**Hand-over after the visit: steering servo for an online RC brand**

The customer sells radio-control car parts from its own web shop. It wants a standard-size digital servo to steer 1/8-scale cars, 50,000 a year. Stripped teeth and pulled-out leads cause most of its returns today.

**Performance at 6 V**
- 2.94 N m (30 kg cm) at stall, for up to 2 s
- 60° in 0.12 s, unloaded
- 0.9 N m held without a time limit in 25 °C air
- Normal travel 120°, and 180° at the widest pulse setting
- No more than 1° of free play at the horn
- Horns are 20 mm long, so at stall the steering link pulls sideways on the shaft with 147 N
- It must also run from 4.8 V

**Fit**
- Tray opening 41.5 × 20.8 mm, notched for the lead at the output end, with 31 mm clear below the mounting face
- Four screws on 48.5 × 10 mm, in the usual grommets (4.2 mm holes)
- Shaft on the long centreline, 13.8 mm from the nearer pair of holes, its tip 16 mm above the mounting face, within 0.5 mm
- Standard 25-tooth spline, 5.9 mm across, with an M3 horn screw
- Standard three-way receiver plug, 2.54 mm pitch
- At most 80 g with its lead

**Use and shipping**
- Dry, dusty tracks. The shop won't advertise it as waterproof.
- It travels in a padded bag and should survive a 1 m drop in it.
- The lead should take a 30 N tug.
- The brand's name must be readable with the servo mounted.

**Money**
The shop price is about $35, so we need to leave the factory at $11 or less. Processes and suppliers are open.

## Design

**What the car asks of the shaft**

The stall torque on a 20 mm horn gives the side pull: 2.94 / 0.02 = 147 N. Sixty degrees in 0.12 s is 500°/s, or 83 rpm. Three cases size the parts: a 2 s stall with that pull, 0.9 N m held for good, and free running.

**Getting 30 kg cm out of a 17 mm motor**

1. **Motor.** I take a brushed iron-core motor, 17 mm across and 20 mm long. Coreless and brushless motors would run cooler, but the $11 aim rules them out. A motor 25 mm long would push the base from 27.5 to 32.5 mm below the mounting face, and there are 31 mm. At 6 V, 0.8 ohm of winding and 0.12 ohm of supply path, an estimated 0.02 of it in the fuse, pass 6.5 A, and the controller's limit lies there too. That gives (6.5 − 0.2) × 2.35 = 14.8 mN m.

2. **Ratio.** The motor runs free at 23,800 rpm, so the ratio can't exceed about 285. I choose 275.7:1, which needs 23,000 rpm. With an estimated 0.72 passed on by the greased train, stall gives 14.8 × 275.7 × 0.72 = 2.94 N m, before the friction of the upper output bush.

3. **Four stages on two idler pins.** Three equal stages would need 6.5:1 each. A 13-tooth pinion at module 0.4 would then want a 34 mm wheel in a 20 mm case. Four stages work: 9:48, 12:48 and 12:48 at module 0.3, and 13:42 at module 0.4. Set in a row, their centres add up to 37.6 mm, while only 30.9 mm lie between the output axis and the far end. So the train folds back: the first and third gears share the centre pin, and the second stands above the motor. Overlapping wheels lie 0.4 mm apart.

4. **Nine teeth on the motor.** A 12:64 pair at module 0.3 has the same ratio, but its wheel would be over 19 mm across, and the gear deck is 16.7 mm wide. The 9-tooth pinion has a contact ratio of 1.37.

**Teeth that don't come back as returns**

5. **Hardened steel where it's loaded.** The last mesh carries 2.94 / 0.0084 = 350 N. Over 4.5 mm of face at module 0.4 that is about 490 MPa at the tooth root, so plastic and brass are out. The third wheel sees a similar stress. The output gear, the second and third wheels and all three idler pinions are case-hardened 16MnCr5. The first wheel carries only 11 N, about 90 MPa, so it and the motor pinion are brass, which cuts fast and needs no hardening.

6. **Pinions keyed into wheels.** Each idler pinion has a stub with shortened teeth, pressed into a broached hole of the same form. The teeth carry the torque, not friction.

7. **One-piece output gear.** It joins wheel, spline, stop lug, bearing seats and sensor slot. The lug rises from the rim, where a hob would have to run through. Cutting it would mean a second piece, so it is metal injection moulded with its teeth, then tapped, hardened and ground on the seats.

**Carrying the link's pull in a plastic case**

8. **Case material.** The three mouldings weigh about 14 g in PA6-GF30. In aluminium they would weigh about 28 g and bring the servo to 85 g, over the limit. Aluminium would shed heat better, but it also costs more. Most side walls are 1.0 to 1.25 mm thick.

9. **Output bearings.** The upper is a plain bronze bush, 6 × 10 × 3, in the cover's boss, the lower a 6 × 13 × 3.5 ball bearing inside the gear's hub, on a post of the deck. Their middles are 8.85 mm apart, and the horn pulls 4.2 mm above the upper one. At stall, at worst, the upper carries 147 × 1.47 + 372 × 0.24 = 305 N and the lower 372 × 0.763 + 147 × 0.475 = 354 N. A ball bearing of the upper one's size has a static rating of only 220 N, and a larger one wouldn't pass between the stop posts. On the bush, 305 N over 6 × 3 mm is 17 MPa. Its friction, at an estimated 0.1, takes 0.1 × 305 × 0.003 = 0.09 N m at stall.

10. **Bushes for the centre pin.** Its upper end carries about 310 N at stall. Bare in 1.5 mm of plastic, a 2 mm pin would press with over 100 MPa. Brass bushes 6.5 mm across bring that to 48 MPa.

11. **A bridge over the motor pinion.** The second pin stands almost straight above the motor shaft, so the deck carries it on a moulded bridge. Its open side lets the first wheel drop in, and the second wheel's hollow hub fits over it.

12. **Stops.** The lug meets two posts in the top cover at ±94°, 4° past the controller's limit. Stall torque at 6.95 mm is 423 N on 7.4 mm², or 57 MPa.

**Knowing and holding the angle**

13. **Sensor.** A 220° potentiometer sits under the deck in line with the output and costs less than a magnetic encoder. An acetal coupling with crush ribs grips its shaft, so the feedback has no play. Eight ribs and a steel strap hold its body.

14. **Free play.** The last two meshes have only 0.035 and 0.03 mm of tooth thinning. The last gives 0.035 / 8.4 rad = 0.24° at the horn. Pin play and the other meshes bring the estimate to 0.7°. The shaft's 0.03 mm of play in the upper bush adds 0.03 × 1.47 / 20 rad = 0.13°, for 0.8° in all.

15. **Heat.** Holding 0.9 N m takes 900 / 275.7 / 2.35 = 1.4 A, and 1.4² × 0.8 = 1.6 W. Hot, that is about 2 W, and the winding should settle near 100 °C. The controller cuts back to 1.4 A after 2 s of stall, and further at 90 °C on the can.

16. **Board and lead.** The board lies under the motor, soldered to its tabs. A slow-blow 3 A chip fuse sits on it in line with the red core. A keyed plug joins the potentiometer's three wires. The flat 22 AWG lead leaves through a rubber relief, whose neck the case squeezes by 0.4 mm between two flanges.

**How each piece is made**

- Three case parts: injection moulded, with 0.5° draft or more on the main walls and locating lips at both seams
- Idler wheels and pinions: turned and hobbed; wheels broached; steel ones hardened, with the stubs of the second and third pinions left soft
- Motor pinion: bored to H6 and hobbed
- Pins: 100Cr6, headed, hardened and ground
- Bushes: turned, the output's from bronze and the others from brass
- Coupling and strain relief: moulded in acetal and NBR
- Strap: stamped galvanised steel
- Output gear: as in decision 7
- Label: die-cut PET
- Control board: FR4, etched, placed and reflowed
- Bought: motor, potentiometer, lower bearing, screws, sensor connector, fuse, lead with plug

**Assembly, from the deck outwards**

1. Press the lower bush into the middle case and set both pins.
2. Press the pinion on the motor, insert it from below and drive two M1.6 screws from above.
3. Press in the potentiometer and screw on its strap.
4. Drop in the first gear, the output gear with its coupling and lower bearing pressed in, then the second and third gears, greasing each.
5. Press the three upper bushes into the top cover, grease the shaft's upper seat and lower the cover on.
6. Plug in the sensor, lay in the board with its lead and relief, and solder the motor's tabs.
7. Close the bottom cover with four 2 × 32 screws, then stick on the label.

For service, the four screws open both covers. The board must be unsoldered before the motor comes out.

**Check against the brief**

- Stall torque: **missed**. With a cool winding the bush leaves 2.94 − 0.09 = 2.85 N m; to be tested, as it rests on the train's efficiency. When hot, 2 / 1.4² = 1.02 ohm of winding lets through 6 / 1.14 = 5.3 A, for about 2.3 N m. Before release the motor needs a winding of lower resistance that gives (2.94 + 0.09) / 275.7 / 0.72 = 0.0153 N m even when hot. For that it may grow to 23 mm; speed, mass, price and the controller's limit have to be worked out again. The model still has the 20 mm motor.
- Speed: probably missed from rest. 23,000 rpm needed of 23,800 free leaves 4 ms for drag and run-up, and an iron-core rotor of this size loses an estimated 10 ms in running up. The new motor must turn faster, then be tested.
- Held 0.9 N m: to be tested for heat.
- Side pull at stall: met by the bearings. The upper bush sees 305 N, or 17 MPa, and bearing bronze stands 40 MPa or more at such slow turning. The lower bearing has 354 of 440 N. The plastic post inside it bends with 354 × 1.75 / 19.7 = 31 MPa, before notch, heat and repeats; these have to be worked out, and may call for a steel core.
- Travel: met, 188° between the stops; the controller sets 120° and 180°.
- Free play: 0.8° estimated; to be tested.
- 4.8 V: to be tested; stall torque falls to about 2.3 N m cool and 1.8 N m hot.
- Tray: met, body 40.9 × 20.2 mm in 41.5 × 20.8 mm, and 27.5 of 31 mm deep.
- Mounting holes, shaft position, spline, horn screw and plug: met, with 48.5 × 10 mm, 13.8 mm, 25 teeth on 5.9 mm, M3 and 2.54 mm; the tip is 15.9 mm up, for 16 ± 0.5.
- Mass: met, 71.1 of 80 g with lead; 300 mm of it, where about 65 are drawn, would add 3 g.
- Dust: to be tested; there are lips at the seams but no seals.
- Drop: to be tested.
- Lead tug: probably missed. Squeezed by 0.4 of 2.5 mm, rubber of an estimated 5 MPa presses with 0.8 MPa on 10 mm² of lead, and so, even at a friction of 1, grips with only some 8 of the 30 N. The relief should be moulded onto the lead, then tested.
- Brand name: to be printed on the 16.1 × 9.9 mm label on top; a horn turned inwards covers part of it, one set sideways none at mid travel.
- Cost: not costed; quotes for 50,000 a year have to be set against the $11. The brushed motor, potentiometer, brass first stage and one-piece output gear serve it.

Still open: the last two meshes and the centre pin stand stall torque for a limited number of times only. That number has to be worked out and compared with the stalls the customer expects, which we must ask; if it is too low, tooth faces and pin must grow. I accept that, with every play open, the first mesh's contact ratio may fall to about 1.06.

I don't accept the fire risk in the supply: the plug is rated for 3 A and sees 6.5 A for 2 s, and a shorted transistor could keep that current flowing. That is what the fuse at the red core is for. It must pass 2 s stalls again and again but open if one lasts, with the winding cold or hot. Whether 3 A is the right rating has to be tested before release, and again with the new motor; other ratings fit the same place.

design.py (build123d, millimetres) builds the pieces and their assembly, and ends with product, the parts list, where each made piece names the folder of its shop programs. Its other words: bodies: what moves as one, the first standing still; joins: how the copies of a body hold; joints: a tree, each at 0 in the pose drawn; stops: copies that meet at the end of a range; couples: gears, screws, belts and cables; cables: drawn only; order: each copy with the way it comes from, and how far; show: about six seconds of the product at work; yearly: how many are made in a year; spec: the ratings, loads, sizes and flows of such a product; drives: what moves each axis; tools: tool points with their payload; tolerances: datums, sizes and fits that matter, by piece. Part 1 of 2:

FILE: design.py
"""Standard-size digital RC servo, 30 kg cm: three case mouldings, four metal spur stages, motor, potentiometer and board."""

from math import acos, cos, degrees, pi, prod, radians, sin, tan

from build123d import *


VOLTS, STALL_NM, RATED_NM = 6, 2.94, 0.9
MOTOR_OHMS, SUPPLY_OHMS, MOTOR_NMM_PER_A, IDLE_A = 0.8, 0.12, 2.35, 0.2  # the winding; plug, lead, fuse, bridge and shunt together; torque constant; no-load current
LIMIT_A = 6.5  # the controller holds starts, stalls and reversals to this
MOTOR_STALL_NMM = round(MOTOR_NMM_PER_A * (LIMIT_A - IDLE_A))
GREASE = "lithium grease NLGI 1 with MoS2, 0.15 g in all"

# Case. The long axis is Y, with the output and the lead at +Y; all heights count from the base.
LENGTH, WIDTH, CORNER_R = 40.9, 20.2, 1.4
LOWER_SEAM, UPPER_SEAM, SHOULDER_Z = 5.4, 27.1, 37.4
DRAFT = 0.5
SEAM_BREAK, EDGE_R, ROOF_R = 0.2, 0.3, 0.5
INSIDE_R = 0.4
WALL, COVER_WALL, ROOF, FLOOR = 1.25, 1.0, 1.2, 0.85
LIP_H, LOWER_LIP_H, LIP_PLAY, SKIRT, TOP_SKIRT, DECK_WALL = 0.8, 0.6, 0.05, 0.6, 0.85, 1.75  # locating lips at both seams
SCREW_INSET, POST_R = 2.2, 2.15  # corner screws and their posts
SCREW_X, SCREW_Y = WIDTH / 2 - SCREW_INSET, LENGTH / 2 - SCREW_INSET
SCREW_D, SCREW_HOLE, PILOT_D, LEAD_IN = 2.0, 2.2, 1.7, 0.3
CASE_SCREW_L, CASE_HEAD_D, CASE_HEAD_H, NOSE_PILOT_L, TAIL_PILOT_L = 32, 3.5, 0.9, 6.8, 8.3
CORNER_RELIEF_H = 1.0

# Top cover
NOSE_Y, NOSE_Z, NOSE_R, TAIL_BEVEL, TAIL_R = -5.5, 34.7, 12, 2.2, 0.6
PANEL_W, PANEL_Z, PANEL_REAR, PANEL_FRONT, PANEL_RAKE, PANEL_DRAFT, PANEL_R = 18.0, 38.3, -0.3, -12.3, 45, 7, 0.8
RECESS_W, RECESS_L, RECESS_Y, RECESS_DEPTH = 16.9, 10.7, -6.6, 0.3
LABEL_W, LABEL_L, LABEL_T, LABEL_R = 16.1, 9.9, 0.2, 0.6
PAD_W, PAD_FRONT, PAD_REAR, PAD_Z, PAD_NOTCH_R = 18.2, 1.1, 17.9, 37.65, 3.0
PIN_CAP_R, PIN_CAP_Z = 2.2, 38.5
CONE_FOOT_R, CONE_TOP_R, CONE_Z, DISC_R, DISC_Z, SHAFT_HOLE = 7.3, 5.9, 39.4, 5.0, 39.75, 6.4
LUG_SPAN, LUG_W, LUG_Z, LUG_T, LUG_ROOT, LUG_R = 54.2, 18.4, 27.5, 2.3, 0.45, 0.2
MOUNT_PITCH_X, MOUNT_PITCH_Y, MOUNT_D, MOUNT_SLOT = 10, 48.5, 4.2, 2.5  # standard servo mount, 48.5 x 10
LUG_RIB_W, LUG_RIB_H = 1.1, 1.2

# Gear train, 20 degree involute: (module, teeth, profile shift, thinning of the teeth)
# The two slow meshes are close, for 0.7 degrees of backlash at the horn, and take pin seats 0.04 too near; the moulds are tuned to 0.03.
# The two fast meshes, whose play hardly reaches the horn, take twice that.
MOTOR_PINION, FIRST_WHEEL = (0.3, 9, 0.35, 0.01), (0.3, 48, -0.35, 0.06)
FIRST_PINION, SECOND_WHEEL = (0.3, 12, 0.3, 0.015), (0.3, 48, -0.3, 0.05)
SECOND_PINION, THIRD_WHEEL = (0.3, 12, 0.3, 0.015), (0.3, 48, -0.3, 0.015)
THIRD_PINION, OUTPUT_WHEEL = (0.4, 13, 0.4, 0.015), (0.4, 42, -0.4, 0.02)
PRESSURE_ANGLE, ROOT_ROUND = 20, 0.3
STAGES = [(OUTPUT_WHEEL, THIRD_PINION), (THIRD_WHEEL, SECOND_PINION), (SECOND_WHEEL, FIRST_PINION), (FIRST_WHEEL, MOTOR_PINION)]
RATIOS = [wheel[1] / pinion[1] for wheel, pinion in STAGES]  # 275.7 : 1 in all
HOLD_A = 1000 * RATED_NM / prod(RATIOS) / MOTOR_NMM_PER_A
CENTRES = [wheel[0] * (wheel[1] + pinion[1]) / 2 for wheel, pinion in STAGES]
OUTPUT_Y = LENGTH / 2 - 10
CENTRE_Y = OUTPUT_Y - CENTRES[0]
SECOND_Y = CENTRE_Y - CENTRES[1]
MOTOR_Y = CENTRE_Y - CENTRES[3]
END_PLAY, PROUD, GEAR_ROOM, BREAK, PRESS, FINE_PRESS = 0.2, 0.1, 0.25, 0.1, 0.02, 0.01
WHEEL_GAP = 2 * END_PLAY  # between wheels that overlap: half of it is left when one floats up
FIRST_Z, FIRST_FACE, SECOND_FACE, THIRD_FACE, OUTPUT_FACE = 25.2, 1.0, 1.2, 2.2, 4.5  # the lowest wheel's underside, and the wheels' widths
SECOND_Z = FIRST_Z + FIRST_FACE + WHEEL_GAP
OUTPUT_Z = SECOND_Z + SECOND_FACE + WHEEL_GAP
THIRD_Z = OUTPUT_Z + OUTPUT_FACE + WHEEL_GAP
CENTRE_SEAT, SECOND_SEAT, PIN_SNUG, PIN_PLAY = 2.0, 1.5, 0.01, 0.03  # the bushes' bores; each pin is snug in its bushes, and its gears run free
CENTRE_PIN_D, SECOND_PIN_D, CENTRE_PIN_L, SECOND_PIN_L = CENTRE_SEAT - PIN_SNUG, SECOND_SEAT - PIN_SNUG, 13.3, 9.3
CENTRE_BORE, SECOND_BORE = round(CENTRE_PIN_D + PIN_PLAY, 2), round(SECOND_PIN_D + PIN_PLAY, 2)
SMALL_STUB, SMALL_PILOT, THIRD_STUB, THIRD_PILOT = 4.0, 3.4, 5.8, 4.9  # a pinion's shortened teeth key it into its wheel
HUB_D, HUB_ROOM_D, HUB_ROOM_H, HUB_H = 10.6, 8.0, 3.6, 6.0  # second wheel's tall hub
DISH_D, DISH_DEPTH = 9.1, 0.5  # the third wheel is dished round the boss of the centre pin's bush
THRUST = 0.1  # a pinion's end stands proud of its wheel
FIRST_STUB_L, SECOND_STUB_L, THIRD_STUB_L = FIRST_FACE + THRUST, HUB_H - HUB_ROOM_H + THRUST, THIRD_FACE - DISH_DEPTH + THRUST
FIRST_PINION_Z, SECOND_PINION_Z, THIRD_PINION_Z = FIRST_Z - THRUST, SECOND_Z + HUB_ROOM_H - THRUST, OUTPUT_Z
SECOND_TOP, THIRD_TOP = THIRD_Z + THIRD_FACE + THRUST, THIRD_Z + THIRD_STUB_L
FIRST_PINION_L, SECOND_PINION_L, THIRD_PINION_L = THIRD_PINION_Z - FIRST_PINION_Z, SECOND_TOP - SECOND_PINION_Z, THIRD_TOP - THIRD_PINION_Z
BUSH_D, SMALL_BUSH_D, BUSH_L, BUSH_WALL, BUSH_PRESS = 6.5, 3.0, 1.5, 1.0, 0.05
LOWER_BUSH_Z, UPPER_BUSH_Z, SMALL_BUSH_Z = FIRST_PINION_Z - BUSH_L, THIRD_TOP + END_PLAY, SECOND_TOP + END_PLAY
PIN_ROOM_D, PIN_ROOM_H = 2.4, 0.6  # over the upper bush, so that the centre pin passes right through it

# Output shaft: standard parallel 25-tooth servo spline, 5.9 across, with an M3 hole for the horn's screw
SPLINE_TEETH, SPLINE_D, SPLINE_ROOT_D, SPLINE_LAND, SPLINE_L, TIP_Z = 25, 5.9, 5.3, 0.1, 4.0, 43.4
HORN_THREAD, HORN_THREAD_L, HORN_DRILL, HORN_DRILL_L, HORN_MOUTH = 3, 5, 2.5, 6.5, 3.3
# At stall with the horn's pull, the lower bearing carries 350 N of its static 440. The upper carries up to 305 N, too much for a ball bearing of its size (220 N), and so is a bronze bush, at 17 MPa.
UPPER_BEARING, LOWER_BEARING = (6, 10, 3, 0.5), (6, 13, 3.5, 0.9)  # plain bush and 686 open: bore, outside, width, and shoulder or ring
UPPER_BEARING_Z, LOWER_BEARING_Z, COLLAR_D, OUTPUT_HUB_D, RING_RELIEF, RUN_OUT, QUENCH_R = 35.7, SECOND_Z, 6.7, 14.8, 0.2, 0.4, 0.5
SEAT_PRESS, SLIP = 0.08, 0.03  # press fits of moulded plastic; the shaft's play in the upper bush
TRAVEL, OVERTRAVEL = 90, 4  # the controller's limit each way, and how far past it the stops lie
STOP_INNER, STOP_ARC, STOP_BEVEL = 5.3, 3 * 360 / OUTPUT_WHEEL[1], 1.1  # the stop lug, in place of three teeth that never come into mesh; 57 MPa on a post at stall
STOP_POST_X, STOP_POST_L, STOP_CORE_W, STOP_CORE_L = 5.1, 9, 1.4, 3.0
COUPLING_L, COUPLING_W, COUPLING_H, COUPLING_PLAY = 4.8, 3.4, 2.6, 0.1
CRUSH, CRUSH_R, CRUSH_PITCH = 0.05, 0.3, 1.2  # crush ribs take all play out of the feedback
COUPLING_Z = LOWER_BEARING_Z + LOWER_BEARING[2] + RING_RELIEF

# Middle case
DECK_Z, DECK_T, RIB = FIRST_Z - GEAR_ROOM, 2.2, 1.0
UNDER_DECK = DECK_Z - DECK_T
BRIDGE_R, BRIDGE_ROOM_D, BRIDGE_UNDER, BRIDGE_T, BRIDGE_BOSS_D, SECOND_PIN_Z = 3.7, 4.53, 26.8, 1.2, 3.6, 27.7
PARTITION_H, POCKET_H, BOARD_STOP_Y, BOARD_STOP_W = 12, 3, 13.8, 1.2
BRACE_W, BRACE_Z, SPOT_D, SPOT_FACE = 2.0, LOWER_BEARING_Z - WHEEL_GAP, 3.6, 0.8

# Motor, potentiometer and board
MOTOR_D, MOTOR_L, MOTOR_CAP, MOTOR_ROOM, MOTOR_BOSS_D, MOTOR_BOSS_H, MOTOR_REAR_D, MOTOR_REAR_H = 17, 20, 2, 0.15, 4.5, 1.2, 5, 1
MOTOR_SHAFT_D, MOTOR_SHAFT_L, MOTOR_PINION_L = 1.5, 3.8, 2.0
MOTOR_PINION_Z = UNDER_DECK + MOTOR_SHAFT_L - MOTOR_PINION_L
MOTOR_SCREW_X, MOTOR_THREAD, MOTOR_SCREW_HOLE, MOTOR_SCREW_L, MOTOR_THREAD_L = 5.6, 1.6, 1.8, 3, 2.2
TAB_X, TAB_W, TAB_T, TAB_L, TAB_HOLE = 6.0, 1.2, 0.3, 1.4, 1.5
POT_W, POT_H, POT_SHAFT_D, POT_FLATS, POT_SHAFT_HOLE, POT_PLAY, POT_RIB_PITCH = 11, 5, 2.5, 1.3, 2.9, 0.1, 7
POT_PIN_PITCH, POT_PIN_Y, POT_PIN_L = 2.5, 4.0, 2.5
POT_SCREW_X, POT_SCREW_D, POT_SCREW_L, POT_HEAD_D, POT_HEAD_H, POT_PILOT_D, POT_PILOT_L, POT_BOSS_W = 7.1, 1.4, 4, 2.5, 0.8, 1.15, 4.2, 3.0
STRAP_L, STRAP_W, STRAP_T, STRAP_R, STRAP_HOLE = 17.2, 4, 0.5, 0.5, 1.6
STRAP_Z, POT_BOSS_H = UNDER_DECK - POT_H - STRAP_T, POT_H - CRUSH  # the bosses stop just short, so that the strap clamps the potentiometer
BOARD_W, BOARD_FRONT, BOARD_REAR, BOARD_T, BOARD_ROOM = 17.0, -18.0, 17.9, 0.8, 0.3
BOARD_TOP = UNDER_DECK - MOTOR_L
BOARD_Z = BOARD_TOP - BOARD_T
LEAD_PAD_Y, LEAD_PAD_PITCH = 13.9, 2.0
SOCKET_X, SOCKET_Y, SOCKET_PITCH, SOCKET_W, SOCKET_D, SOCKET_H = -4.8, 7.0, 1.0, 5.0, 2.9, 4.25  # JST SH, three ways, top entry
FUSE_Y, FUSE_W, FUSE_L, FUSE_H = 11.0, 1.6, 3.2, 0.8  # chip fuse 1206, in line with the lead's red core
SENSOR_PLUG_W, SENSOR_PLUG_D, SENSOR_PLUG_H, SENSOR_PLUG_Z, SENSOR_KEY = 4.0, 1.9, 5.0, 1.3, 0.5
SENSOR_LOOP = [(0.45, 16.2, 10.5, (0, -1)), (0.9, 13.6, 7.7, (-1, 0)), (1, 11.1, 10.3, (0, 1)), (1, 11.3, 12.6, (0, 1)), (1, 8.8, 15.2, (-1, 0)), (1, 6.3, 12.6, (0, -1))]  # share of the way across, y, z and heading

# Lead: three cores side by side, through a rubber strain relief to a universal receiver plug (3 x 2.54)
CORE_D, WIRE_D = 1.3, 0.8
LEAD_Z = 4.7
LEAD_WAY = [(-1.0, 36, 7.6, 24), (-1.0, 50, 6.5, 6), (-1.0, 62, 6.5, 0)]  # x, y, z and twist
NECK_W, NECK_H, NECK_R, FLANGE, FLANGE_T, SLEEVE_L = 6.2, 3.4, 0.6, 0.8, 0.9, 2.5
SQUEEZE = 0.4  # the case closes by this much on the neck, a sixth of its rubber, and so grips the lead
RELIEF_INSIDE = WALL + 2 * LIP_PLAY + FLANGE_T
PLUG_W, PLUG_H, PLUG_L, PLUG_PITCH, PLUG_Y = 8, 2.7, 14, 2.54, 86

BELOW, ABOVE = (Align.CENTER, Align.CENTER, Align.MAX), (Align.CENTER, Align.CENTER, Align.MIN)
SCREW_PLACES = [(sx * SCREW_X, sy * SCREW_Y) for sy in (-1, 1) for sx in (-1, 1)]


def tip_radius(gear):
    module, teeth, shift, _ = gear
    return module * (teeth / 2 + 1 + shift)


def root_radius(gear):
    module, teeth, shift, _ = gear
    return module * (teeth / 2 - 1.25 + shift)


def polar(radius, angle):
    return radius * cos(radians(angle)), radius * sin(radians(angle))


def flank(gear, low, high, thinner=0):
    """An involute flank of the tooth on +X between two radii, as (radius, half angle in degrees)."""
    module, teeth, shift, thinning = gear
    alpha = radians(PRESSURE_ANGLE)
    base = module * teeth / 2 * cos(alpha)
    half = (pi / 2 + 2 * shift * tan(alpha) - (thinning + thinner) / module) / teeth + tan(alpha) - alpha
    radii = [low + (high - low) * share for share in (0, 0.15, 0.4, 0.7, 1)]
    return [(r, degrees(half - tan(roll := acos(min(base / r, 1))) + roll)) for r in radii]


def teeth_plan(teeth, points, root):
    """The outline of a toothed wheel: two flanks and a tip for each tooth, and an arc down to the root between them."""
    (low, low_half), (tip, tip_half), pitch = points[0], points[-1], 360 / teeth
    with BuildSketch() as plan:
        with BuildLine():
            for at in (k * pitch for k in range(teeth)):
                Spline([polar(r, at - half) for r, half in points])
                ThreePointArc(polar(tip, at - tip_half), polar(tip, at), polar(tip, at + tip_half))
                Spline([polar(r, at + half) for r, half in reversed(points)])
                ThreePointArc(polar(low, at + low_half), polar(root, at + pitch / 2), polar(low, at + pitch - low_half))
        make_face()
    return plan.sketch


def gear_plan(gear):
    return teeth_plan(gear[1], flank(gear, root_radius(gear) + ROOT_ROUND * gear[0], tip_radius(gear)), root_radius(gear))


def socket_flank(pinion, stub, pilot):
    """Of the broached hole that grips a pinion's stub: a little tight on tips and flanks."""
    return flank(pinion, pilot / 2, (stub - PRESS) / 2, thinner=FINE_PRESS)


def spline_corners():
    """The output's vee serrations, with a narrow land on tip and root."""
    pitch, land = 360 / SPLINE_TEETH, degrees(SPLINE_LAND / SPLINE_D)
    tooth = [(SPLINE_ROOT_D, land - pitch / 2), (SPLINE_D, -land), (SPLINE_D, land), (SPLINE_ROOT_D, pitch / 2 - land)]
    return [polar(d / 2, k * pitch + angle) for k in range(SPLINE_TEETH) for d, angle in tooth]


def turned_section(profile):
    """A half section (radius, height), ready to revolve about Z."""
    with BuildSketch(Plane.XZ) as section:
        with BuildLine():
            Polyline(profile, close=True)
        make_face()
    return section.sketch


def corner_plan(radius):
    """The four corners of the case, each rounded about its screw."""
    side = 2 * (SCREW_INSET + radius)
    with BuildSketch() as plan:
        with GridLocations(WIDTH, LENGTH, 2, 2):
            RectangleRounded(side, side, radius)
    return plan.sketch


def case_plan(inset=0, posts=None):
    """The outline of the case, or of a room inside it between the corner posts."""
    with BuildSketch() as plan:
        if posts:
            Rectangle(WIDTH - 2 * inset, LENGTH - 2 * inset)
            add(corner_plan(posts), mode=Mode.SUBTRACT)
            fillet([v for v in plan.vertices() if abs(v.X) > SCREW_X + 0.1 or abs(v.Y) > SCREW_Y + 0.1], INSIDE_R)
        else:
            RectangleRounded(WIDTH - 2 * inset, LENGTH - 2 * inset, CORNER_R)
    return plan.sketch


def lip_plan(outer, inner):
    """A locating lip along the four walls, between the corner posts."""
    with BuildSketch() as plan:
        Rectangle(WIDTH - 2 * (outer + LIP_PLAY), LENGTH - 2 * (outer + LIP_PLAY))
        Rectangle(WIDTH - 2 * inner, LENGTH - 2 * inner, mode=Mode.SUBTRACT)
        add(corner_plan(POST_R + INSIDE_R / 2), mode=Mode.SUBTRACT)
    return plan.sketch


def level(z, down=False):
    return Plane((0, 0, z), x_dir=(1, 0, 0), z_dir=(0, 0, -1 if down else 1))


def case_room(rim, wall, depth, open_end=False):
    """The room inside a case part, narrowing by its draft from the plane of its open rim."""
    with BuildPart() as room:
        extrude(rim * case_plan(wall, POST_R), depth, dir=rim.z_dir)
        draft([face for face in room.faces() if abs(face.normal_at().Z) < 0.5], rim, DRAFT)
        if not open_end:
            fillet(room.faces().sort_by(Axis(rim.origin, rim.z_dir))[-1].edges(), EDGE_R)
    return room.part


def roof_profile(under=0):
    """The top cover from the side: sloping nose, level shoulder and bevelled tail; with under, the ceiling."""
    end, top = LENGTH / 2, SHOULDER_Z - under
    tail = end - TAIL_BEVEL - under * tan(radians(22.5))
    with BuildSketch(Plane.YZ) as side:
        Polygon((-end, LOWER_SEAM), (end, LOWER_SEAM), (end, top - (end - tail)), (tail, top), (NOSE_Y, top), (-end, NOSE_Z - under), align=None)
        fillet([v for v in side.vertices() if abs(v.X - NOSE_Y) < 0.01], NOSE_R - under)
        fillet([v for v in side.vertices() if abs(v.X - tail) < 0.01], TAIL_R)
    return side.sketch


def roof_edges(solid):
    """Where the roof meets the upright walls."""
    walls = [edge for face in solid.faces() if abs(face.normal_at().Z) < 0.1 for edge in face.edges()]
    return [edge for face in solid.faces() if face.normal_at().Z > 0.5 for edge in face.edges() if edge in walls]


def neck_plan():
    """The notch for the strain relief, on the inside of the end wall."""
    with BuildSketch(Plane((0, LENGTH / 2 - 2 * WALL, LEAD_Z), x_dir=(1, 0, 0), z_dir=(0, 1, 0))) as neck:
        RectangleRounded(NECK_W, NECK_H, NECK_R)
    return neck.sketch


def blind_hole(diameter, depth, taper=0):
    """A flat-bottomed hole with a lead-in, going down from z = 0; if it is drafted, it has its diameter half way down."""
    r, lean = diameter / 2, depth / 2 * tan(radians(taper))
    with BuildPart() as hole:
        revolve(turned_section([(0, 0), (0, -depth), (r - lean, -depth), (r + lean, -LEAD_IN), (r + lean + LEAD_IN * tan(radians(30)), 0)]), Axis.Z)
    return hole.part


def crush_rib(length):
    """A round rib that hangs from z = 0, with a lead-in at its lower end."""
    with BuildPart() as rib:
        Cylinder(CRUSH_R, length, align=BELOW)
        chamfer(rib.edges().group_by(Axis.Z)[0], 2 * BREAK)
    return rib.part


def make_top_cover():
    lug_top, ceiling, panel_foot = LUG_Z + LUG_T, SHOULDER_Z - ROOF, NOSE_Z
    panel_ceiling = PANEL_Z - RECESS_DEPTH - ROOF
    _, outside, width, ring = UPPER_BEARING
    bushes = [(CENTRE_Y, UPPER_BUSH_Z, BUSH_D), (SECOND_Y, SMALL_BUSH_Z, SMALL_BUSH_D)]
    spread, rake = (PANEL_Z - panel_foot) * tan(radians(PANEL_DRAFT)), (PANEL_Z - panel_foot) * tan(radians(PANEL_RAKE))
    with BuildPart() as panel:  # raised panel over the second and third gear
        with BuildSketch(level(panel_foot)):
            with Locations((0, PANEL_REAR + spread)):
                Rectangle(PANEL_W + 2 * spread, LENGTH / 2, align=(Align.CENTER, Align.MAX))
        extrude(amount=PANEL_Z - panel_foot, taper=PANEL_DRAFT)
        split(bisect_by=Plane((0, PANEL_FRONT, PANEL_Z), z_dir=(0, PANEL_Z - panel_foot, -rake)))
        fillet([e for e in panel.edges() if e.center().Y < PANEL_FRONT and e.bounding_box().size.Z > 1], PANEL_R)
        fillet(panel.faces().sort_by(Axis.Z)[-1].edges(), EDGE_R / 2)
    with BuildPart() as room:
        add(case_room(level(UPPER_SEAM), COVER_WALL, SHOULDER_Z - UPPER_SEAM, open_end=True))
        extrude(roof_profile(ROOF), WIDTH, both=True, mode=Mode.INTERSECT)
        fillet(roof_edges(room.part), EDGE_R)
        extrude(level(UPPER_SEAM) * case_plan(TOP_SKIRT, POST_R), LIP_H + END_PLAY)  # rebate for the lip
        with BuildSketch(Plane.YZ):  # the panel is cored from below
            front, rear, low = PANEL_FRONT + ROOF * tan(radians(PANEL_RAKE / 2)), PANEL_REAR - ROOF, NOSE_Z - ROOF
            Polygon((front - (panel_ceiling - low), low), (rear, low), (rear, panel_ceiling), (front, panel_ceiling), align=None)
        extrude(amount=PANEL_W / 2 - COVER_WALL, both=True)
        for y, z, size in bushes:  # bosses for the pin bushes
            with Locations((0, y, z + PROUD)):
                Cylinder(size / 2 + BUSH_WALL, PANEL_Z - z, align=ABOVE, mode=Mode.SUBTRACT)
        with BuildSketch(level(THIRD_Z)):  # cored stop posts along the side walls meet the stop lug face to face
            lean = tan(radians(TRAVEL + OVERTRAVEL + STOP_ARC / 2 - 90))
            with Locations((0, OUTPUT_Y)):
                Polygon((STOP_POST_X, -STOP_POST_L), (WIDTH / 2, -STOP_POST_L), (WIDTH / 2, -WIDTH / 2 * lean), (STOP_POST_X, -STOP_POST_X * lean), align=None)
            with Locations((WIDTH / 2 - COVER_WALL - BREAK, OUTPUT_Y - STOP_POST_L + WALL)):
                RectangleRounded(STOP_CORE_W, STOP_CORE_L, INSIDE_R, align=(Align.MAX, Align.MIN), mode=Mode.SUBTRACT)
            mirror(about=Plane.YZ)
            with Locations((0, CENTRE_Y)):
                Circle(tip_radius(THIRD_WHEEL) + GEAR_ROOM, mode=Mode.SUBTRACT)
        extrude(amount=ceiling - THIRD_Z, mode=Mode.SUBTRACT)
    with BuildPart() as lugs:  # mounting lugs with slotted holes
        with BuildSketch(level(LUG_Z)):
            RectangleRounded(LUG_W, LUG_SPAN, EDGE_R)
        extrude(amount=LUG_T)
        fillet(lugs.edges().group_by(Axis.Z)[-1], LUG_R)
        with BuildSketch(level(LUG_Z)):
            with GridLocations(MOUNT_PITCH_X, MOUNT_PITCH_Y, 2, 2):
                Circle(MOUNT_D / 2)
            with GridLocations(MOUNT_PITCH_X, LUG_SPAN, 2, 2):
                Rectangle(MOUNT_SLOT, LUG_SPAN - MOUNT_PITCH_Y)
        extrude(amount=LUG_T, mode=Mode.SUBTRACT)
    with BuildPart() as cover:
        extrude(level(UPPER_SEAM) * case_plan(), PANEL_Z - UPPER_SEAM, taper=2 * DRAFT)
        extrude(roof_profile(), WIDTH, both=True, mode=Mode.INTERSECT)
        fillet(roof_edges(cover.part), ROOF_R)
        add(panel.part)
        fillet([e for e in cover.edges().filter_by(Axis.X) if WALL - LENGTH / 2 < e.center().Y < PANEL_FRONT - WALL], EDGE_R)  # the panel's foot blends into the roof
        with BuildSketch(level(SHOULDER_Z)):  # low pad round the boss, notched round the centre pin's cap
            with Locations((0, (PAD_FRONT + PAD_REAR) / 2)):
                RectangleRounded(PAD_W, PAD_REAR - PAD_FRONT, EDGE_R)
            with Locations((0, CENTRE_Y)):
                Circle(PAD_NOTCH_R, mode=Mode.SUBTRACT)
        extrude(amount=PAD_Z - SHOULDER_Z)
        with BuildSketch(level(PANEL_Z)):  # recess for the label
            with Locations((0, RECESS_Y)):
                RectangleRounded(RECESS_W, RECESS_L, EDGE_R)
        extrude(amount=-RECESS_DEPTH, mode=Mode.SUBTRACT)
        with BuildSketch(level(SHOULDER_Z)):  # half-round cap over the centre pin
            with Locations((0, CENTRE_Y)):
                Circle(PIN_CAP_R)
            with Locations((0, RECESS_Y + RECESS_L / 2)):
                Rectangle(WIDTH, WIDTH, align=(Align.CENTER, Align.MIN), mode=Mode.INTERSECT)
        extrude(amount=PIN_CAP_Z - SHOULDER_Z)
        with BuildSketch(Plane.XZ.offset(-OUTPUT_Y)) as boss:  # bearing boss: a cone and a disc
            Polygon((0, PAD_Z), (CONE_FOOT_R, PAD_Z), (CONE_TOP_R, CONE_Z), (DISC_R, CONE_Z), (DISC_R, DISC_Z), (0, DISC_Z), align=None)
            fillet([v for v in boss.vertices() if abs(v.X - CONE_TOP_R) < 0.01], EDGE_R)
            fillet([v for v in boss.vertices() if abs(v.X - DISC_R) < 0.01 and v.Y > CONE_Z + 0.1], EDGE_R / 2)
        revolve(axis=Axis((0, OUTPUT_Y, 0), (0, 0, 1)))
        fillet([e for e in cover.edges().filter_by(GeomType.CIRCLE) if abs(e.radius - CONE_FOOT_R) < 0.01], EDGE_R)
        add(lugs.part)
        for end in (-1, 1):  # a bevel along each lug's root and a rib between its holes
            for reach, high, wide in ((LUG_ROOT, LUG_ROOT, WIDTH - 2 * CORNER_R), ((LUG_SPAN - LENGTH) / 2 - EDGE_R, LUG_RIB_H, LUG_RIB_W)):
                with BuildSketch(Plane.YZ):
                    wall, inner = end * LENGTH / 2, end * (LENGTH - COVER_WALL) / 2
                    Polygon(*[(inner, lug_top), (wall + end * reach, lug_top), (wall, lug_top + high), (inner, lug_top + high)][::end], align=None)
                extrude(amount=wide / 2, both=True)
        add(room.part, mode=Mode.SUBTRACT)
        seat, seat_top = (outside - SEAT_PRESS) / 2, UPPER_BEARING_Z + width  # the output bush's seat, with a shoulder at its rim
        revolve(Pos(0, OUTPUT_Y) * turned_section([(0, ceiling), (STOP_POST_X - BREAK / 2, ceiling), (seat, ceiling + LEAD_IN), (seat, seat_top), (outside / 2 - ring, seat_top),
                                                   (outside / 2 - ring, seat_top + RING_RELIEF), (SHAFT_HOLE / 2, seat_top + RING_RELIEF), (SHAFT_HOLE / 2, DISC_Z), (0, DISC_Z)]),
                Axis((0, OUTPUT_Y, 0), (0, 0, 1)), mode=Mode.SUBTRACT)
        for y, z, size in bushes:
            with Locations(Plane((0, y, z + PROUD), z_dir=(0, 0, -1))):
                add(blind_hole(size - BUSH_PRESS, BUSH_L - PROUD), mode=Mode.SUBTRACT)
        with Locations((0, CENTRE_Y, UPPER_BUSH_Z + BUSH_L)):
            Cylinder(PIN_ROOM_D / 2, PIN_ROOM_H, align=ABOVE, mode=Mode.SUBTRACT)
        for x, y in SCREW_PLACES:  # pilots for the case screws, cored up to the roof
            with Locations(Plane((x, y, UPPER_SEAM), z_dir=(0, 0, -1))):
                add(blind_hole(PILOT_D, NOSE_PILOT_L if y < 0 else TAIL_PILOT_L, DRAFT), mode=Mode.SUBTRACT)
    return cover.part


def make_middle_case():
    first_room, journal, boss_top = tip_radius(FIRST_WHEEL) + GEAR_ROOM, (LOWER_BEARING[0] - PRESS) / 2, LOWER_BEARING_Z + LOWER_BEARING[2]
    hanging, pocket = level(UNDER_DECK, down=True), POT_W + 2 * POT_PLAY
    with BuildPart() as room:  # for motor, potentiometer and board
        add(case_room(level(LOWER_SEAM), WALL, UNDER_DECK - LOWER_SEAM))
        with BuildSketch(hanging):  # partition beside the motor, under the centre pin
            with Locations((0, -(MOTOR_Y + MOTOR_D / 2 + MOTOR_ROOM + WALL / 2))):
                Rectangle(WIDTH, WALL)
        extrude(amount=PARTITION_H, taper=DRAFT, mode=Mode.SUBTRACT)
        with BuildSketch(hanging):  # pocket for the potentiometer
            with Locations((0, -OUTPUT_Y)):
                RectangleRounded(pocket + 2 * RIB, pocket + 2 * RIB, RIB)
                Rectangle(pocket, pocket, mode=Mode.SUBTRACT)
        extrude(amount=POCKET_H, mode=Mode.SUBTRACT)
        with Locations((0, OUTPUT_Y, UNDER_DECK)), PolarLocations(POT_W / 2 + CRUSH_R - CRUSH, 4), GridLocations(0, POT_RIB_PITCH, 1, 2):  # it grips the body by eight ribs
            add(crush_rib(POCKET_H - LEAD_IN), mode=Mode.SUBTRACT)
        with BuildSketch(hanging):  # bosses for the strap's screws
            with Locations((0, -OUTPUT_Y)):
                Rectangle(WIDTH, POT_BOSS_W)
                Rectangle(pocket, pocket, mode=Mode.SUBTRACT)
        extrude(amount=POT_BOSS_H, taper=DRAFT, mode=Mode.SUBTRACT)
    with BuildPart() as bridge:  # carries the second pin over the motor pinion; the first wheel drops straight past its open side
        with BuildSketch(level(DECK_Z)):
            with Locations((0, SECOND_Y)):
                Circle(BRIDGE_R)
        extrude(amount=BRIDGE_UNDER + BRIDGE_T - DECK_Z)
        with BuildSketch(level(BRIDGE_UNDER + BRIDGE_T)):
            with Locations((0, SECOND_Y)):
                Circle(BRIDGE_BOSS_D / 2)
        extrude(amount=SECOND_PINION_Z - BRIDGE_UNDER - BRIDGE_T)
        with BuildSketch(level(DECK_Z)):
            with Locations((0, CENTRE_Y)):
                Circle(first_room)
        extrude(amount=SECOND_PINION_Z - DECK_Z, taper=-DRAFT, mode=Mode.SUBTRACT)
    with BuildPart() as boss:  # carries the lower bearing, with a shoulder for its inner ring, which is relieved for the first wheel
        shoulder = LOWER_BEARING[0] / 2 + LOWER_BEARING[3] - BREAK
        revolve(turned_section([(0, DECK_Z), (shoulder, DECK_Z), (shoulder, LOWER_BEARING_Z), (journal, LOWER_BEARING_Z), (journal, boss_top - LEAD_IN), (journal - LEAD_IN, boss_top), (0, boss_top)]), Axis.Z)
        with BuildSketch(level(DECK_Z)):  # ribs brace it to three walls
            Rectangle(WIDTH - 2 * DECK_WALL, BRACE_W)
            Rectangle(WALL, LENGTH / 2 - DECK_WALL - OUTPUT_Y, align=(Align.CENTER, Align.MIN))
        extrude(amount=BRACE_Z - DECK_Z)
        with Locations((0, -CENTRES[0], DECK_Z)):
            Cylinder(first_room, boss_top - DECK_Z, align=ABOVE, mode=Mode.SUBTRACT)
    with BuildPart() as case:
        extrude(level(LOWER_SEAM) * case_plan(), UPPER_SEAM - LOWER_SEAM, taper=DRAFT)
        chamfer(case.edges().group_by(Axis.Z)[0] + case.edges().group_by(Axis.Z)[-1], SEAM_BREAK)
        add(room.part, mode=Mode.SUBTRACT)
        extrude(level(LOWER_SEAM) * lip_plan(SKIRT, WALL), -LOWER_LIP_H)
        extrude(level(UPPER_SEAM) * lip_plan(TOP_SKIRT, DECK_WALL), LIP_H)
        extrude(level(DECK_Z) * case_plan(DECK_WALL, POST_R + LIP_PLAY), UPPER_SEAM - DECK_Z, mode=Mode.SUBTRACT)  # the gear deck lies sunk
        with BuildSketch(hanging):  # two ribs come down on the board
            with Locations([(side * (WIDTH / 2 - WALL - RIB / 2 + BREAK), -BOARD_STOP_Y) for side in (-1, 1)]):
                Rectangle(RIB * 3 / 2, BOARD_STOP_W)
        extrude(amount=UNDER_DECK - BOARD_TOP, taper=DRAFT)
        extrude(level(BOARD_TOP) * lip_plan(0, WALL + LIP_PLAY), LOWER_SEAM - LOWER_LIP_H - BOARD_TOP, mode=Mode.SUBTRACT)
        with Locations((0, OUTPUT_Y, OUTPUT_Z - WHEEL_GAP)):  # the lip is lowered under the output wheel
            Cylinder(tip_radius(OUTPUT_WHEEL) + GEAR_ROOM, LIP_H, align=ABOVE, mode=Mode.SUBTRACT)
        add(bridge.part)
        with Locations((0, OUTPUT_Y)):
            add(boss.part)
        with Locations((0, OUTPUT_Y, UNDER_DECK)):  # way for the potentiometer's shaft
            Cone(POT_SHAFT_HOLE / 2 + (COUPLING_Z - UNDER_DECK) * tan(radians(DRAFT)), POT_SHAFT_HOLE / 2, COUPLING_Z - UNDER_DECK, align=ABOVE, mode=Mode.SUBTRACT)
        with Locations((0, MOTOR_Y, UNDER_DECK)):  # centres the motor's boss, and houses its pinion
            Cylinder(BRIDGE_ROOM_D / 2, BRIDGE_UNDER - UNDER_DECK, align=ABOVE, mode=Mode.SUBTRACT)
            with GridLocations(2 * MOTOR_SCREW_X, 0, 2, 1):
                Cylinder(MOTOR_SCREW_HOLE / 2, DECK_T, align=ABOVE, mode=Mode.SUBTRACT)
        with Locations([(side * MOTOR_SCREW_X, MOTOR_Y, DECK_Z) for side in (-1, 1)]):  # seats for the motor screws' heads
            Cylinder(SPOT_D / 2, SPOT_FACE, align=BELOW, mode=Mode.SUBTRACT)
        with Locations((0, CENTRE_Y, DECK_Z)):
            add(blind_hole(BUSH_D - BUSH_PRESS, DECK_Z - LOWER_BUSH_Z), mode=Mode.SUBTRACT)
        with Locations((0, SECOND_Y, SECOND_PINION_Z)):
            add(blind_hole(SECOND_PIN_D - FINE_PRESS, SECOND_PINION_Z - SECOND_PIN_Z), mode=Mode.SUBTRACT)
        with Locations([Plane((side * POT_SCREW_X, OUTPUT_Y, UNDER_DECK - POT_BOSS_H), z_dir=(0, 0, -1)) for side in (-1, 1)]):
            add(blind_hole(POT_PILOT_D, POT_PILOT_L), mode=Mode.SUBTRACT)
        with Locations([(x, y, LOWER_SEAM) for x, y in SCREW_PLACES]):  # screw ways, drafted from below
            high = UPPER_SEAM - LOWER_SEAM
            Cone(SCREW_HOLE / 2 + high * tan(radians(DRAFT)), SCREW_HOLE / 2, high, align=ABOVE, mode=Mode.SUBTRACT)
        extrude(neck_plan(), 3 * WALL, mode=Mode.SUBTRACT)
        with Locations((0, LENGTH / 2 - WALL, LOWER_SEAM)):  # the lip stops short of the strain relief
            Box(NECK_W + 2 * FLANGE, 2 * WALL, LOWER_LIP_H, align=BELOW, mode=Mode.SUBTRACT)
    return case.part


def make_bottom_cover():
    rim = level(LOWER_SEAM, down=True)
    with BuildPart() as room:
        add(case_room(rim, WALL, LOWER_SEAM - FLOOR))
        extrude(rim * case_plan(SKIRT, POST_R), LOWER_LIP_H + END_PLAY)
        # The floor rises over the corner reliefs, to a little under the board, which hangs on the motor's tabs.
        extrude(level(FLOOR) * corner_plan(SCREW_INSET + FLOOR), CORNER_RELIEF_H, mode=Mode.SUBTRACT)
    with BuildPart() as cover:
        extrude(rim * case_plan(), LOWER_SEAM, taper=2 * DRAFT)
        fillet(cover.edges().group_by(Axis.Z)[0], EDGE_R)
        extrude(corner_plan(SCREW_INSET), CORNER_RELIEF_H, mode=Mode.SUBTRACT)  # the screw heads lie in the corner reliefs
        add(room.part, mode=Mode.SUBTRACT)
        with Locations([(x, y, CORNER_RELIEF_H) for x, y in SCREW_PLACES]):
            high = LOWER_SEAM - CORNER_RELIEF_H
            Cone(SCREW_HOLE / 2, SCREW_HOLE / 2 + high * tan(radians(DRAFT)), high, align=ABOVE, mode=Mode.SUBTRACT)
        extrude(neck_plan(), 3 * WALL, mode=Mode.SUBTRACT)
    return cover.part


def make_label():
    with BuildPart() as label:
        with BuildSketch():
            RectangleRounded(LABEL_W, LABEL_L, LABEL_R)
        extrude(amount=LABEL_T)
    return label.part


def bored_profile(bore, outside, length):
    """Half section of a bored blank: lead-ins at both ends of the bore, and outside the given points."""
    r = bore / 2
    return [(r + BREAK, 0), *outside, (r + BREAK, length), (r, length - BREAK), (r, BREAK)]


def pinion_profile(gear, bore, length, stub, stub_l):
    """A pinion's blank, with its stub at z = 0."""
    tip = tip_radius(gear)
    return bored_profile(bore, [(stub / 2 - BREAK, 0), (stub / 2, BREAK), (stub / 2, stub_l), (tip, stub_l), (tip, length)], length)


def disc_profile(gear, pilot, face):
    """A flat wheel's blank; its pinion enters by the lead-in at z = 0."""
    return [(pilot / 2 + 2 * BREAK, 0), (tip_radius(gear), 0), (tip_radius(gear), face), (pilot / 2, face), (pilot / 2, 2 * BREAK)]


def bush_profile(bore, outside, length=BUSH_L):
    r = outside / 2
    return bored_profile(bore, [(r - BREAK, 0), (r, BREAK), (r, length - BREAK), (r - BREAK, length)], length)


MOTOR_PINION_BLANK = bored_profile(MOTOR_SHAFT_D - PRESS, [(tip_radius(MOTOR_PINION), 0), (tip_radius(MOTOR_PINION), MOTOR_PINION_L)], MOTOR_PINION_L)
FIRST_PINION_BLANK = pinion_profile(FIRST_PINION, CENTRE_BORE, FIRST_PINION_L, SMALL_STUB, FIRST_STUB_L)
SECOND_PINION_BLANK = pinion_profile(SECOND_PINION, SECOND_BORE, SECOND_PINION_L, SMALL_STUB, SECOND_STUB_L)
THIRD_PINION_BLANK = pinion_profile(THIRD_PINION, CENTRE_BORE, THIRD_PINION_L, THIRD_STUB, THIRD_STUB_L)
FIRST_WHEEL_BLANK = disc_profile(FIRST_WHEEL, SMALL_PILOT, FIRST_FACE)
SECOND_WHEEL_BLANK = [(HUB_ROOM_D / 2, 0), (tip_radius(SECOND_WHEEL), 0), (tip_radius(SECOND_WHEEL), SECOND_FACE), (HUB_D / 2, SECOND_FACE), (HUB_D / 2, HUB_H - LEAD_IN),
                      (HUB_D / 2 - LEAD_IN, HUB_H), (SMALL_PILOT / 2 + 2 * BREAK, HUB_H), (SMALL_PILOT / 2, HUB_H - 2 * BREAK), (SMALL_PILOT / 2, HUB_ROOM_H), (HUB_ROOM_D / 2, HUB_ROOM_H)]
THIRD_WHEEL_BLANK = [(THIRD_PILOT / 2 + 2 * BREAK, 0), (tip_radius(THIRD_WHEEL), 0), (tip_radius(THIRD_WHEEL), THIRD_FACE), (DISH_D / 2, THIRD_FACE),
                     (DISH_D / 2, THIRD_FACE - DISH_DEPTH), (THIRD_PILOT / 2, THIRD_FACE - DISH_DEPTH), (THIRD_PILOT / 2, 2 * BREAK)]
BUSH_BLANK, SMALL_BUSH_BLANK = bush_profile(CENTRE_SEAT, BUSH_D), bush_profile(SECOND_SEAT, SMALL_BUSH_D)
OUTPUT_BUSH_BLANK = bush_profile(*UPPER_BEARING[:3])


def cut_gear(blank, gear):
    """A turned blank with teeth cut all along its rim."""
    with BuildPart() as part:
        revolve(turned_section(blank), Axis.Z)
        extrude(gear_plan(gear), max(z for _, z in blank), mode=Mode.INTERSECT)
    return part.part


def keyed_wheel(blank, gear, pinion, stub, pilot):
    """A wheel whose hole is broached to its pinion's teeth."""
    with BuildPart() as wheel:
        add(cut_gear(blank, gear))
        extrude(teeth_plan(pinion[1], socket_flank(pinion, stub, pilot), pilot / 2), max(z for _, z in blank), mode=Mode.SUBTRACT)
    return wheel.part


def make_motor_pinion():
    return cut_gear(MOTOR_PINION_BLANK, MOTOR_PINION)


def make_first_pinion():
    return cut_gear(FIRST_PINION_BLANK, FIRST_PINION)


def make_second_pinion():
    return cut_gear(SECOND_PINION_BLANK, SECOND_PINION)


def make_third_pinion():
    return cut_gear(THIRD_PINION_BLANK, THIRD_PINION)


def make_first_wheel():
    return keyed_wheel(FIRST_WHEEL_BLANK, FIRST_WHEEL, FIRST_PINION, SMALL_STUB, SMALL_PILOT)


def make_second_wheel():
    return keyed_wheel(SECOND_WHEEL_BLANK, SECOND_WHEEL, SECOND_PINION, SMALL_STUB, SMALL_PILOT)


def make_third_wheel():
    return keyed_wheel(THIRD_WHEEL_BLANK, THIRD_WHEEL, THIRD_PINION, THIRD_STUB, THIRD_PILOT)


OUTPUT_L, SEAT_Z, SPLINE_Z, SLOT_Z = TIP_Z - OUTPUT_Z, UPPER_BEARING_Z - END_PLAY - OUTPUT_Z, TIP_Z - SPLINE_L - OUTPUT_Z, COUPLING_Z - OUTPUT_Z
HUB_Z, RECESS_Z = LOWER_BEARING_Z - OUTPUT_Z, SLOT_Z - RING_RELIEF


def output_blank(stock=0):
    """The output gear as it is moulded, with teeth, spline and stop lug but no thread; stock is left on both bearing seats for grinding."""
    collar, seat, recess = COLLAR_D / 2, (UPPER_BEARING[0] - SLIP) / 2 + stock, (LOWER_BEARING[1] - FINE_PRESS) / 2 - stock
    ring, hub, lean = LOWER_BEARING[1] / 2 - LOWER_BEARING[3], OUTPUT_HUB_D / 2, tan(radians(DRAFT))
    with BuildPart() as spline:
        with BuildSketch(level(SPLINE_Z)):
            Polygon(*spline_corners(), align=None)
        extrude(amount=SPLINE_L)
        revolve(turned_section([(SPLINE_D / 2 - 1.5 * BREAK, OUTPUT_L), (SPLINE_D / 2, OUTPUT_L - 1.5 * BREAK), (SPLINE_D / 2, OUTPUT_L)]), Axis.Z, mode=Mode.SUBTRACT)
    with BuildPart() as slot:  # drives the sensor coupling
        with BuildSketch(level(SLOT_Z)):
            SlotOverall(COUPLING_L, COUPLING_W)
        extrude(amount=COUPLING_H)
        fillet(slot.edges().group_by(Axis.Z)[-1], QUENCH_R)
    with BuildPart() as blank:
        extrude(gear_plan(OUTPUT_WHEEL), OUTPUT_FACE)
        revolve(turned_section([(0, HUB_Z), (hub + HUB_Z * lean, HUB_Z), (hub, 0), (collar, OUTPUT_FACE), (collar - (SEAT_Z - OUTPUT_FACE) * lean, SEAT_Z),
                                (seat + stock / 2, SEAT_Z), (seat, SEAT_Z + END_PLAY + UPPER_BEARING[2]), (SPLINE_D / 2, SPLINE_Z), (0, SPLINE_Z)]), Axis.Z)
        fillet([e for e in blank.edges().filter_by(GeomType.CIRCLE) if abs(e.radius - collar) < 0.01 and e.arc_center.Z < SEAT_Z - 1], QUENCH_R)
        fillet([e for e in blank.edges().filter_by(GeomType.CIRCLE) if abs(e.radius - hub) < 0.001], EDGE_R)
        groove = LOWER_BEARING[1] / 2 - RUN_OUT  # the lower bearing's seat: a run-out for the grinding wheel, then a shoulder for the outer ring
        revolve(turned_section([(0, HUB_Z), (recess + LEAD_IN, HUB_Z), (recess, HUB_Z + LEAD_IN), (recess, SLOT_Z), (groove, SLOT_Z), (groove, RECESS_Z), (ring, RECESS_Z), (ring, SLOT_Z), (0, SLOT_Z)]),
                Axis.Z, mode=Mode.SUBTRACT)
        rim, root = tip_radius(OUTPUT_WHEEL), root_radius(OUTPUT_WHEEL) - BREAK  # the stop lug, bevelled under the cover's tail
        lug = turned_section([(root, 0), (rim, 0), (rim, SEAT_Z - STOP_BEVEL), (rim - STOP_BEVEL, SEAT_Z), (STOP_INNER, SEAT_Z), (STOP_INNER, OUTPUT_FACE)])
        revolve(Rot(Z=-STOP_ARC / 2) * lug, Axis.Z, STOP_ARC)
        add(spline.part)
        with Locations((0, 0, OUTPUT_L)):  # core hole of the horn's thread
            add(blind_hole(HORN_DRILL, HORN_DRILL_L), mode=Mode.SUBTRACT)
        add(slot.part, mode=Mode.SUBTRACT)
    return blank.part


def make_output_gear():
    with BuildPart() as gear:
        add(output_blank())
        with Locations((0, 0, OUTPUT_L)):
            CounterSinkHole(HORN_THREAD / 2, HORN_MOUTH / 2, HORN_THREAD_L, counter_sink_angle=90)
    return gear.part


def turned(profile):
    with BuildPart() as part:
        revolve(turned_section(profile), Axis.Z)
    return part.part


def make_pin_bush():
    return turned(BUSH_BLANK)


def make_small_bush():
    return turned(SMALL_BUSH_BLANK)


def make_output_bush():
    return turned(OUTPUT_BUSH_BLANK)


def pin(diameter, length):
    with BuildPart() as part:
        Cylinder(diameter / 2, length, align=ABOVE)
        chamfer(part.edges().filter_by(GeomType.CIRCLE), LEAD_IN)
    return part.part


def make_centre_pin():
    return pin(CENTRE_PIN_D, CENTRE_PIN_L)


def make_second_pin():
    return pin(SECOND_PIN_D, SECOND_PIN_L)


def make_sensor_strap():
    """Lies across the potentiometer's back, in line with its shaft"""
    with BuildPart() as strap:
        with BuildSketch():
            RectangleRounded(STRAP_L, STRAP_W, STRAP_R)
            with GridLocations(2 * POT_SCREW_X, 0, 2, 1):
                Circle(STRAP_HOLE / 2, mode=Mode.SUBTRACT)
        extrude(amount=STRAP_T)
    return strap.part


def pot_flats(play=0):
    """The flatted end of the potentiometer's shaft."""
    with BuildSketch() as plan:
        Circle((POT_SHAFT_D + play) / 2)
        Rectangle(2 * POT_SHAFT_D, POT_FLATS + play, mode=Mode.INTERSECT)
    return plan.sketch


def make_sensor_coupling():
    """Keyed and tight in the output gear's slot, under which the deck's boss keeps it; four ribs grip the shaft's flats."""
    with BuildPart() as coupling:
        with BuildSketch():
            SlotOverall(COUPLING_L + SEAT_PRESS, COUPLING_W + SEAT_PRESS)
            add(pot_flats(COUPLING_PLAY), mode=Mode.SUBTRACT)
        extrude(amount=COUPLING_H)
        chamfer(coupling.faces().sort_by(Axis.Z)[-1].outer_wire().edges(), LEAD_IN + SEAT_PRESS)
        chamfer(coupling.faces().sort_by(Axis.Z)[0].inner_wires()[0].edges(), 2 * BREAK)
        with Locations((0, 0, COUPLING_H)), GridLocations(CRUSH_PITCH, POT_FLATS + 2 * (CRUSH_R - CRUSH), 2, 2):
            add(crush_rib(COUPLING_H - 2 * LEAD_IN))
    return coupling.part


def lead_slot():
    with BuildSketch(Plane((0, 0, 0), x_dir=(1, 0, 0), z_dir=(0, 1, 0))) as slot:
        SlotOverall(3 * CORE_D, CORE_D)
    return slot.sketch


def make_strain_relief():
    """Its neck lies in the case's notch between two flanges; the lead runs along Y and the outside of the wall is y = 0."""
    across = Plane((0, 0, 0), x_dir=(1, 0, 0), z_dir=(0, 1, 0))
    with BuildPart() as relief:
        with BuildSketch(across):
            RectangleRounded(NECK_W, NECK_H + SQUEEZE, NECK_R)
        extrude(amount=FLANGE_T - RELIEF_INSIDE)
        with BuildSketch(across, across.offset(-RELIEF_INSIDE)):
            RectangleRounded(NECK_W + 2 * FLANGE, NECK_H + 2 * FLANGE, NECK_R + FLANGE)
        extrude(amount=FLANGE_T)
        with BuildSketch(across.offset(FLANGE_T)):
            RectangleRounded(NECK_W + FLANGE / 2, NECK_H + FLANGE / 2, NECK_R + FLANGE)
        extrude(amount=SLEEVE_L, taper=8 * DRAFT)
        extrude(lead_slot(), 2 * SLEEVE_L, both=True, mode=Mode.SUBTRACT)
    return relief.part


def make_control_board():
    with BuildPart() as board:
        with BuildSketch() as plan:
            with Locations((0, (BOARD_FRONT + BOARD_REAR) / 2)):
                Rectangle(BOARD_W, BOARD_REAR - BOARD_FRONT)
            add(corner_plan(POST_R + BOARD_ROOM), mode=Mode.SUBTRACT)
            with Locations((0, MOTOR_Y)):
                Circle(MOTOR_REAR_D / 2 + BOARD_ROOM, mode=Mode.SUBTRACT)
                with GridLocations(2 * TAB_X, 0, 2, 1):
                    Circle(TAB_HOLE / 2, mode=Mode.SUBTRACT)
        extrude(amount=BOARD_T)
    return board.part



def make_motor():
    with BuildPart() as motor:
        Cylinder(MOTOR_D / 2, MOTOR_L - MOTOR_CAP, align=BELOW)
        fillet(motor.edges().group_by(Axis.Z)[-1], 0.7)
        with Locations((0, 0, MOTOR_CAP - MOTOR_L)):
            Cylinder(MOTOR_D / 2 - 0.3, MOTOR_CAP, align=BELOW)  # brush cap
        Cylinder(MOTOR_BOSS_D / 2, MOTOR_BOSS_H, align=ABOVE)
        chamfer(motor.edges().group_by(Axis.Z)[-1], LEAD_IN)
        with Locations((0, 0, -MOTOR_L)):
            Cylinder(MOTOR_REAR_D / 2, MOTOR_REAR_H, align=BELOW)
            with GridLocations(2 * TAB_X, 0, 2, 1):
                Box(TAB_T, TAB_W, TAB_L, align=BELOW)
        with Locations((0, 0, -MOTOR_L)):
            Cylinder(MOTOR_SHAFT_D / 2 + 0.02, MOTOR_L + MOTOR_BOSS_H, align=ABOVE, mode=Mode.SUBTRACT)
        with GridLocations(2 * MOTOR_SCREW_X, 0, 2, 1):
            Cylinder(MOTOR_THREAD / 2, MOTOR_THREAD_L, align=BELOW, mode=Mode.SUBTRACT)
    return motor.part


def make_motor_shaft():
    with BuildPart() as shaft:
        with Locations((0, 0, MOTOR_SHAFT_L)):
            Cylinder(MOTOR_SHAFT_D / 2, MOTOR_L + MOTOR_SHAFT_L - PROUD, align=BELOW)
        chamfer(shaft.edges().group_by(Axis.Z)[-1], BREAK)
    return shaft.part


def make_potentiometer():
    with BuildPart() as pot:
        with BuildSketch():
            RectangleRounded(POT_W, POT_W, 0.6)
        extrude(amount=-POT_H)
        chamfer(pot.edges().group_by(Axis.Z)[-1], LEAD_IN)
        Cylinder(POT_SHAFT_D / 2 + 0.02, POT_H - 1, align=BELOW, mode=Mode.SUBTRACT)
        with Locations((0, POT_PIN_Y, -POT_H)), GridLocations(POT_PIN_PITCH, 0, 3, 1):
            Box(0.8, TAB_T, POT_PIN_L, align=BELOW)
    return pot.part


def make_potentiometer_shaft():
    flats_z = COUPLING_Z - UNDER_DECK - END_PLAY
    with BuildPart() as shaft:
        with Locations((0, 0, flats_z)):
            Cylinder(POT_SHAFT_D / 2, flats_z + POT_H - 1 - PROUD, align=BELOW)
        extrude(level(flats_z) * pot_flats(), COUPLING_H - PROUD)
        chamfer(shaft.edges().group_by(Axis.Z)[-1], 2 * BREAK)
    return shaft.part


def sensor_plug_plan(tight=0):
    """Two bevels key the plug in its socket."""
    with BuildSketch() as plan:
        Rectangle(SENSOR_PLUG_W + tight, SENSOR_PLUG_D)
        chamfer(plan.vertices().group_by(Axis.Y)[-1], SENSOR_KEY)
    return plan.sketch


def make_sensor_socket():
    with BuildPart() as socket:
        Box(SOCKET_W, SOCKET_D, SOCKET_H, align=ABOVE)
        extrude(level(SENSOR_PLUG_Z) * sensor_plug_plan(), SOCKET_H, mode=Mode.SUBTRACT)
        chamfer(socket.faces().sort_by(Axis.Z)[-1].inner_wires()[0].edges(), LEAD_IN)
    return socket.part


def make_sensor_plug():
    with BuildPart() as plug:
        extrude(sensor_plug_plan(2 * PRESS), SENSOR_PLUG_H)  # its sides grip in the socket
        with Locations((0, 0, SENSOR_PLUG_H)):
            Box(SOCKET_W, SOCKET_D, RIB, align=BELOW)  # grip
    return plug.part


def make_fuse():
    with BuildPart() as fuse:
        Box(FUSE_W, FUSE_L, FUSE_H, align=ABOVE)
    return fuse.part


def inner_ring(bearing):
    bore, _, width, wall = bearing
    with BuildPart() as ring:
        Cylinder(bore / 2 + wall, width, align=ABOVE)
        Hole(bore / 2)
        chamfer(ring.edges().filter_by(GeomType.CIRCLE).group_by(SortBy.RADIUS)[0], BREAK)
    return ring.part


def outer_ring(bearing):
    bore, outside, width, wall = bearing
    inner, land, r, sunk = bore / 2 + wall + 0.04, outside / 2 - wall + BREAK, outside / 2, 2 * BREAK
    with BuildPart() as ring:
        revolve(turned_section([(inner, sunk), (land, sunk), (land, 0), (r - BREAK, 0), (r, BREAK), (r, width - BREAK), (r - BREAK, width), (land, width), (land, width - sunk), (inner, width - sunk)]), Axis.Z)
    return ring.part


def make_lower_inner_ring():
    return inner_ring(LOWER_BEARING)


def make_lower_outer_ring():
    return outer_ring(LOWER_BEARING)


def cross_screw(diameter, length, head_d, head_h, point):
    with BuildPart() as screw:
        Cylinder(head_d / 2, head_h, align=ABOVE)
        fillet(screw.edges().group_by(Axis.Z)[-1], head_h / 2)
        revolve(turned_section([(0, 0), (0, -length), (diameter / 2 - 0.2, -length), (diameter / 2, point - length), (diameter / 2, 0)]), Axis.Z)
        with BuildSketch(Plane.XZ, Plane.YZ):  # cross recess
            Polygon((-0.55 * diameter, head_h), (-0.2 * diameter, 0.2 * head_h), (0.2 * diameter, 0.2 * head_h), (0.55 * diameter, head_h), align=None)
        extrude(amount=diameter / 8, both=True, mode=Mode.SUBTRACT)
    return screw.part


def make_case_screw():
    return cross_screw(SCREW_D, CASE_SCREW_L, CASE_HEAD_D, CASE_HEAD_H, 0.8)


def make_sensor_screw():
    return cross_screw(POT_SCREW_D, POT_SCREW_L, POT_HEAD_D, POT_HEAD_H, 0.6)


def make_motor_screw():
    return cross_screw(MOTOR_THREAD, MOTOR_SCREW_L, 3.2, 1.3, 0.2)


def make_plug():
    """The lead enters at y = 0; two bevels key it in the receiver."""
    with BuildPart() as plug:
        Box(PLUG_W, PLUG_L, PLUG_H, align=(Align.CENTER, Align.MIN, Align.MIN))
        chamfer(plug.edges().filter_by(Axis.Y).group_by(Axis.Z)[-1], 0.6)
        with Locations((0, PLUG_L, PLUG_H / 2)), GridLocations(PLUG_PITCH, 0, 3, 1):
            Box(0.9, PLUG_L, 0.9, mode=Mode.SUBTRACT)  # sockets
        with Locations((0, PLUG_L * 0.6, PLUG_H)), GridLocations(PLUG_PITCH, 0, 3, 1):
            Box(1.4, 3, 0.8, mode=Mode.SUBTRACT)  # windows of the contacts' latches
    return plug.part


def meshed(angle, gear, mate, toward):
    """The angle of a mate that lies in the direction toward from a gear standing at angle."""
    return (toward + 180 + 180 / mate[1] - (angle - toward) * gear[1] / mate[1]) % (360 / mate[1])


OUTPUT_ANGLE = 90  # mid travel: the stop lug lies toward the lead
THIRD_ANGLE = meshed(OUTPUT_ANGLE, OUTPUT_WHEEL, THIRD_PINION, -90)
SECOND_ANGLE = meshed(THIRD_ANGLE, THIRD_WHEEL, SECOND_PINION, -90)
FIRST_ANGLE = meshed(SECOND_ANGLE, SECOND_WHEEL, FIRST_PINION, 90)
MOTOR_ANGLE = meshed(FIRST_ANGLE, FIRST_WHEEL, MOTOR_PINION, -90)


def on_axis(y, z, angle=0, flipped=False):
    return Location((0, y, z)) * Rot(Z=angle) * Rot(X=180 * flipped)


if __name__ == "__main__":
    bush, case_screw, motor_screw, sensor_screw = make_pin_bush(), make_case_screw(), make_motor_screw(), make_sensor_screw()
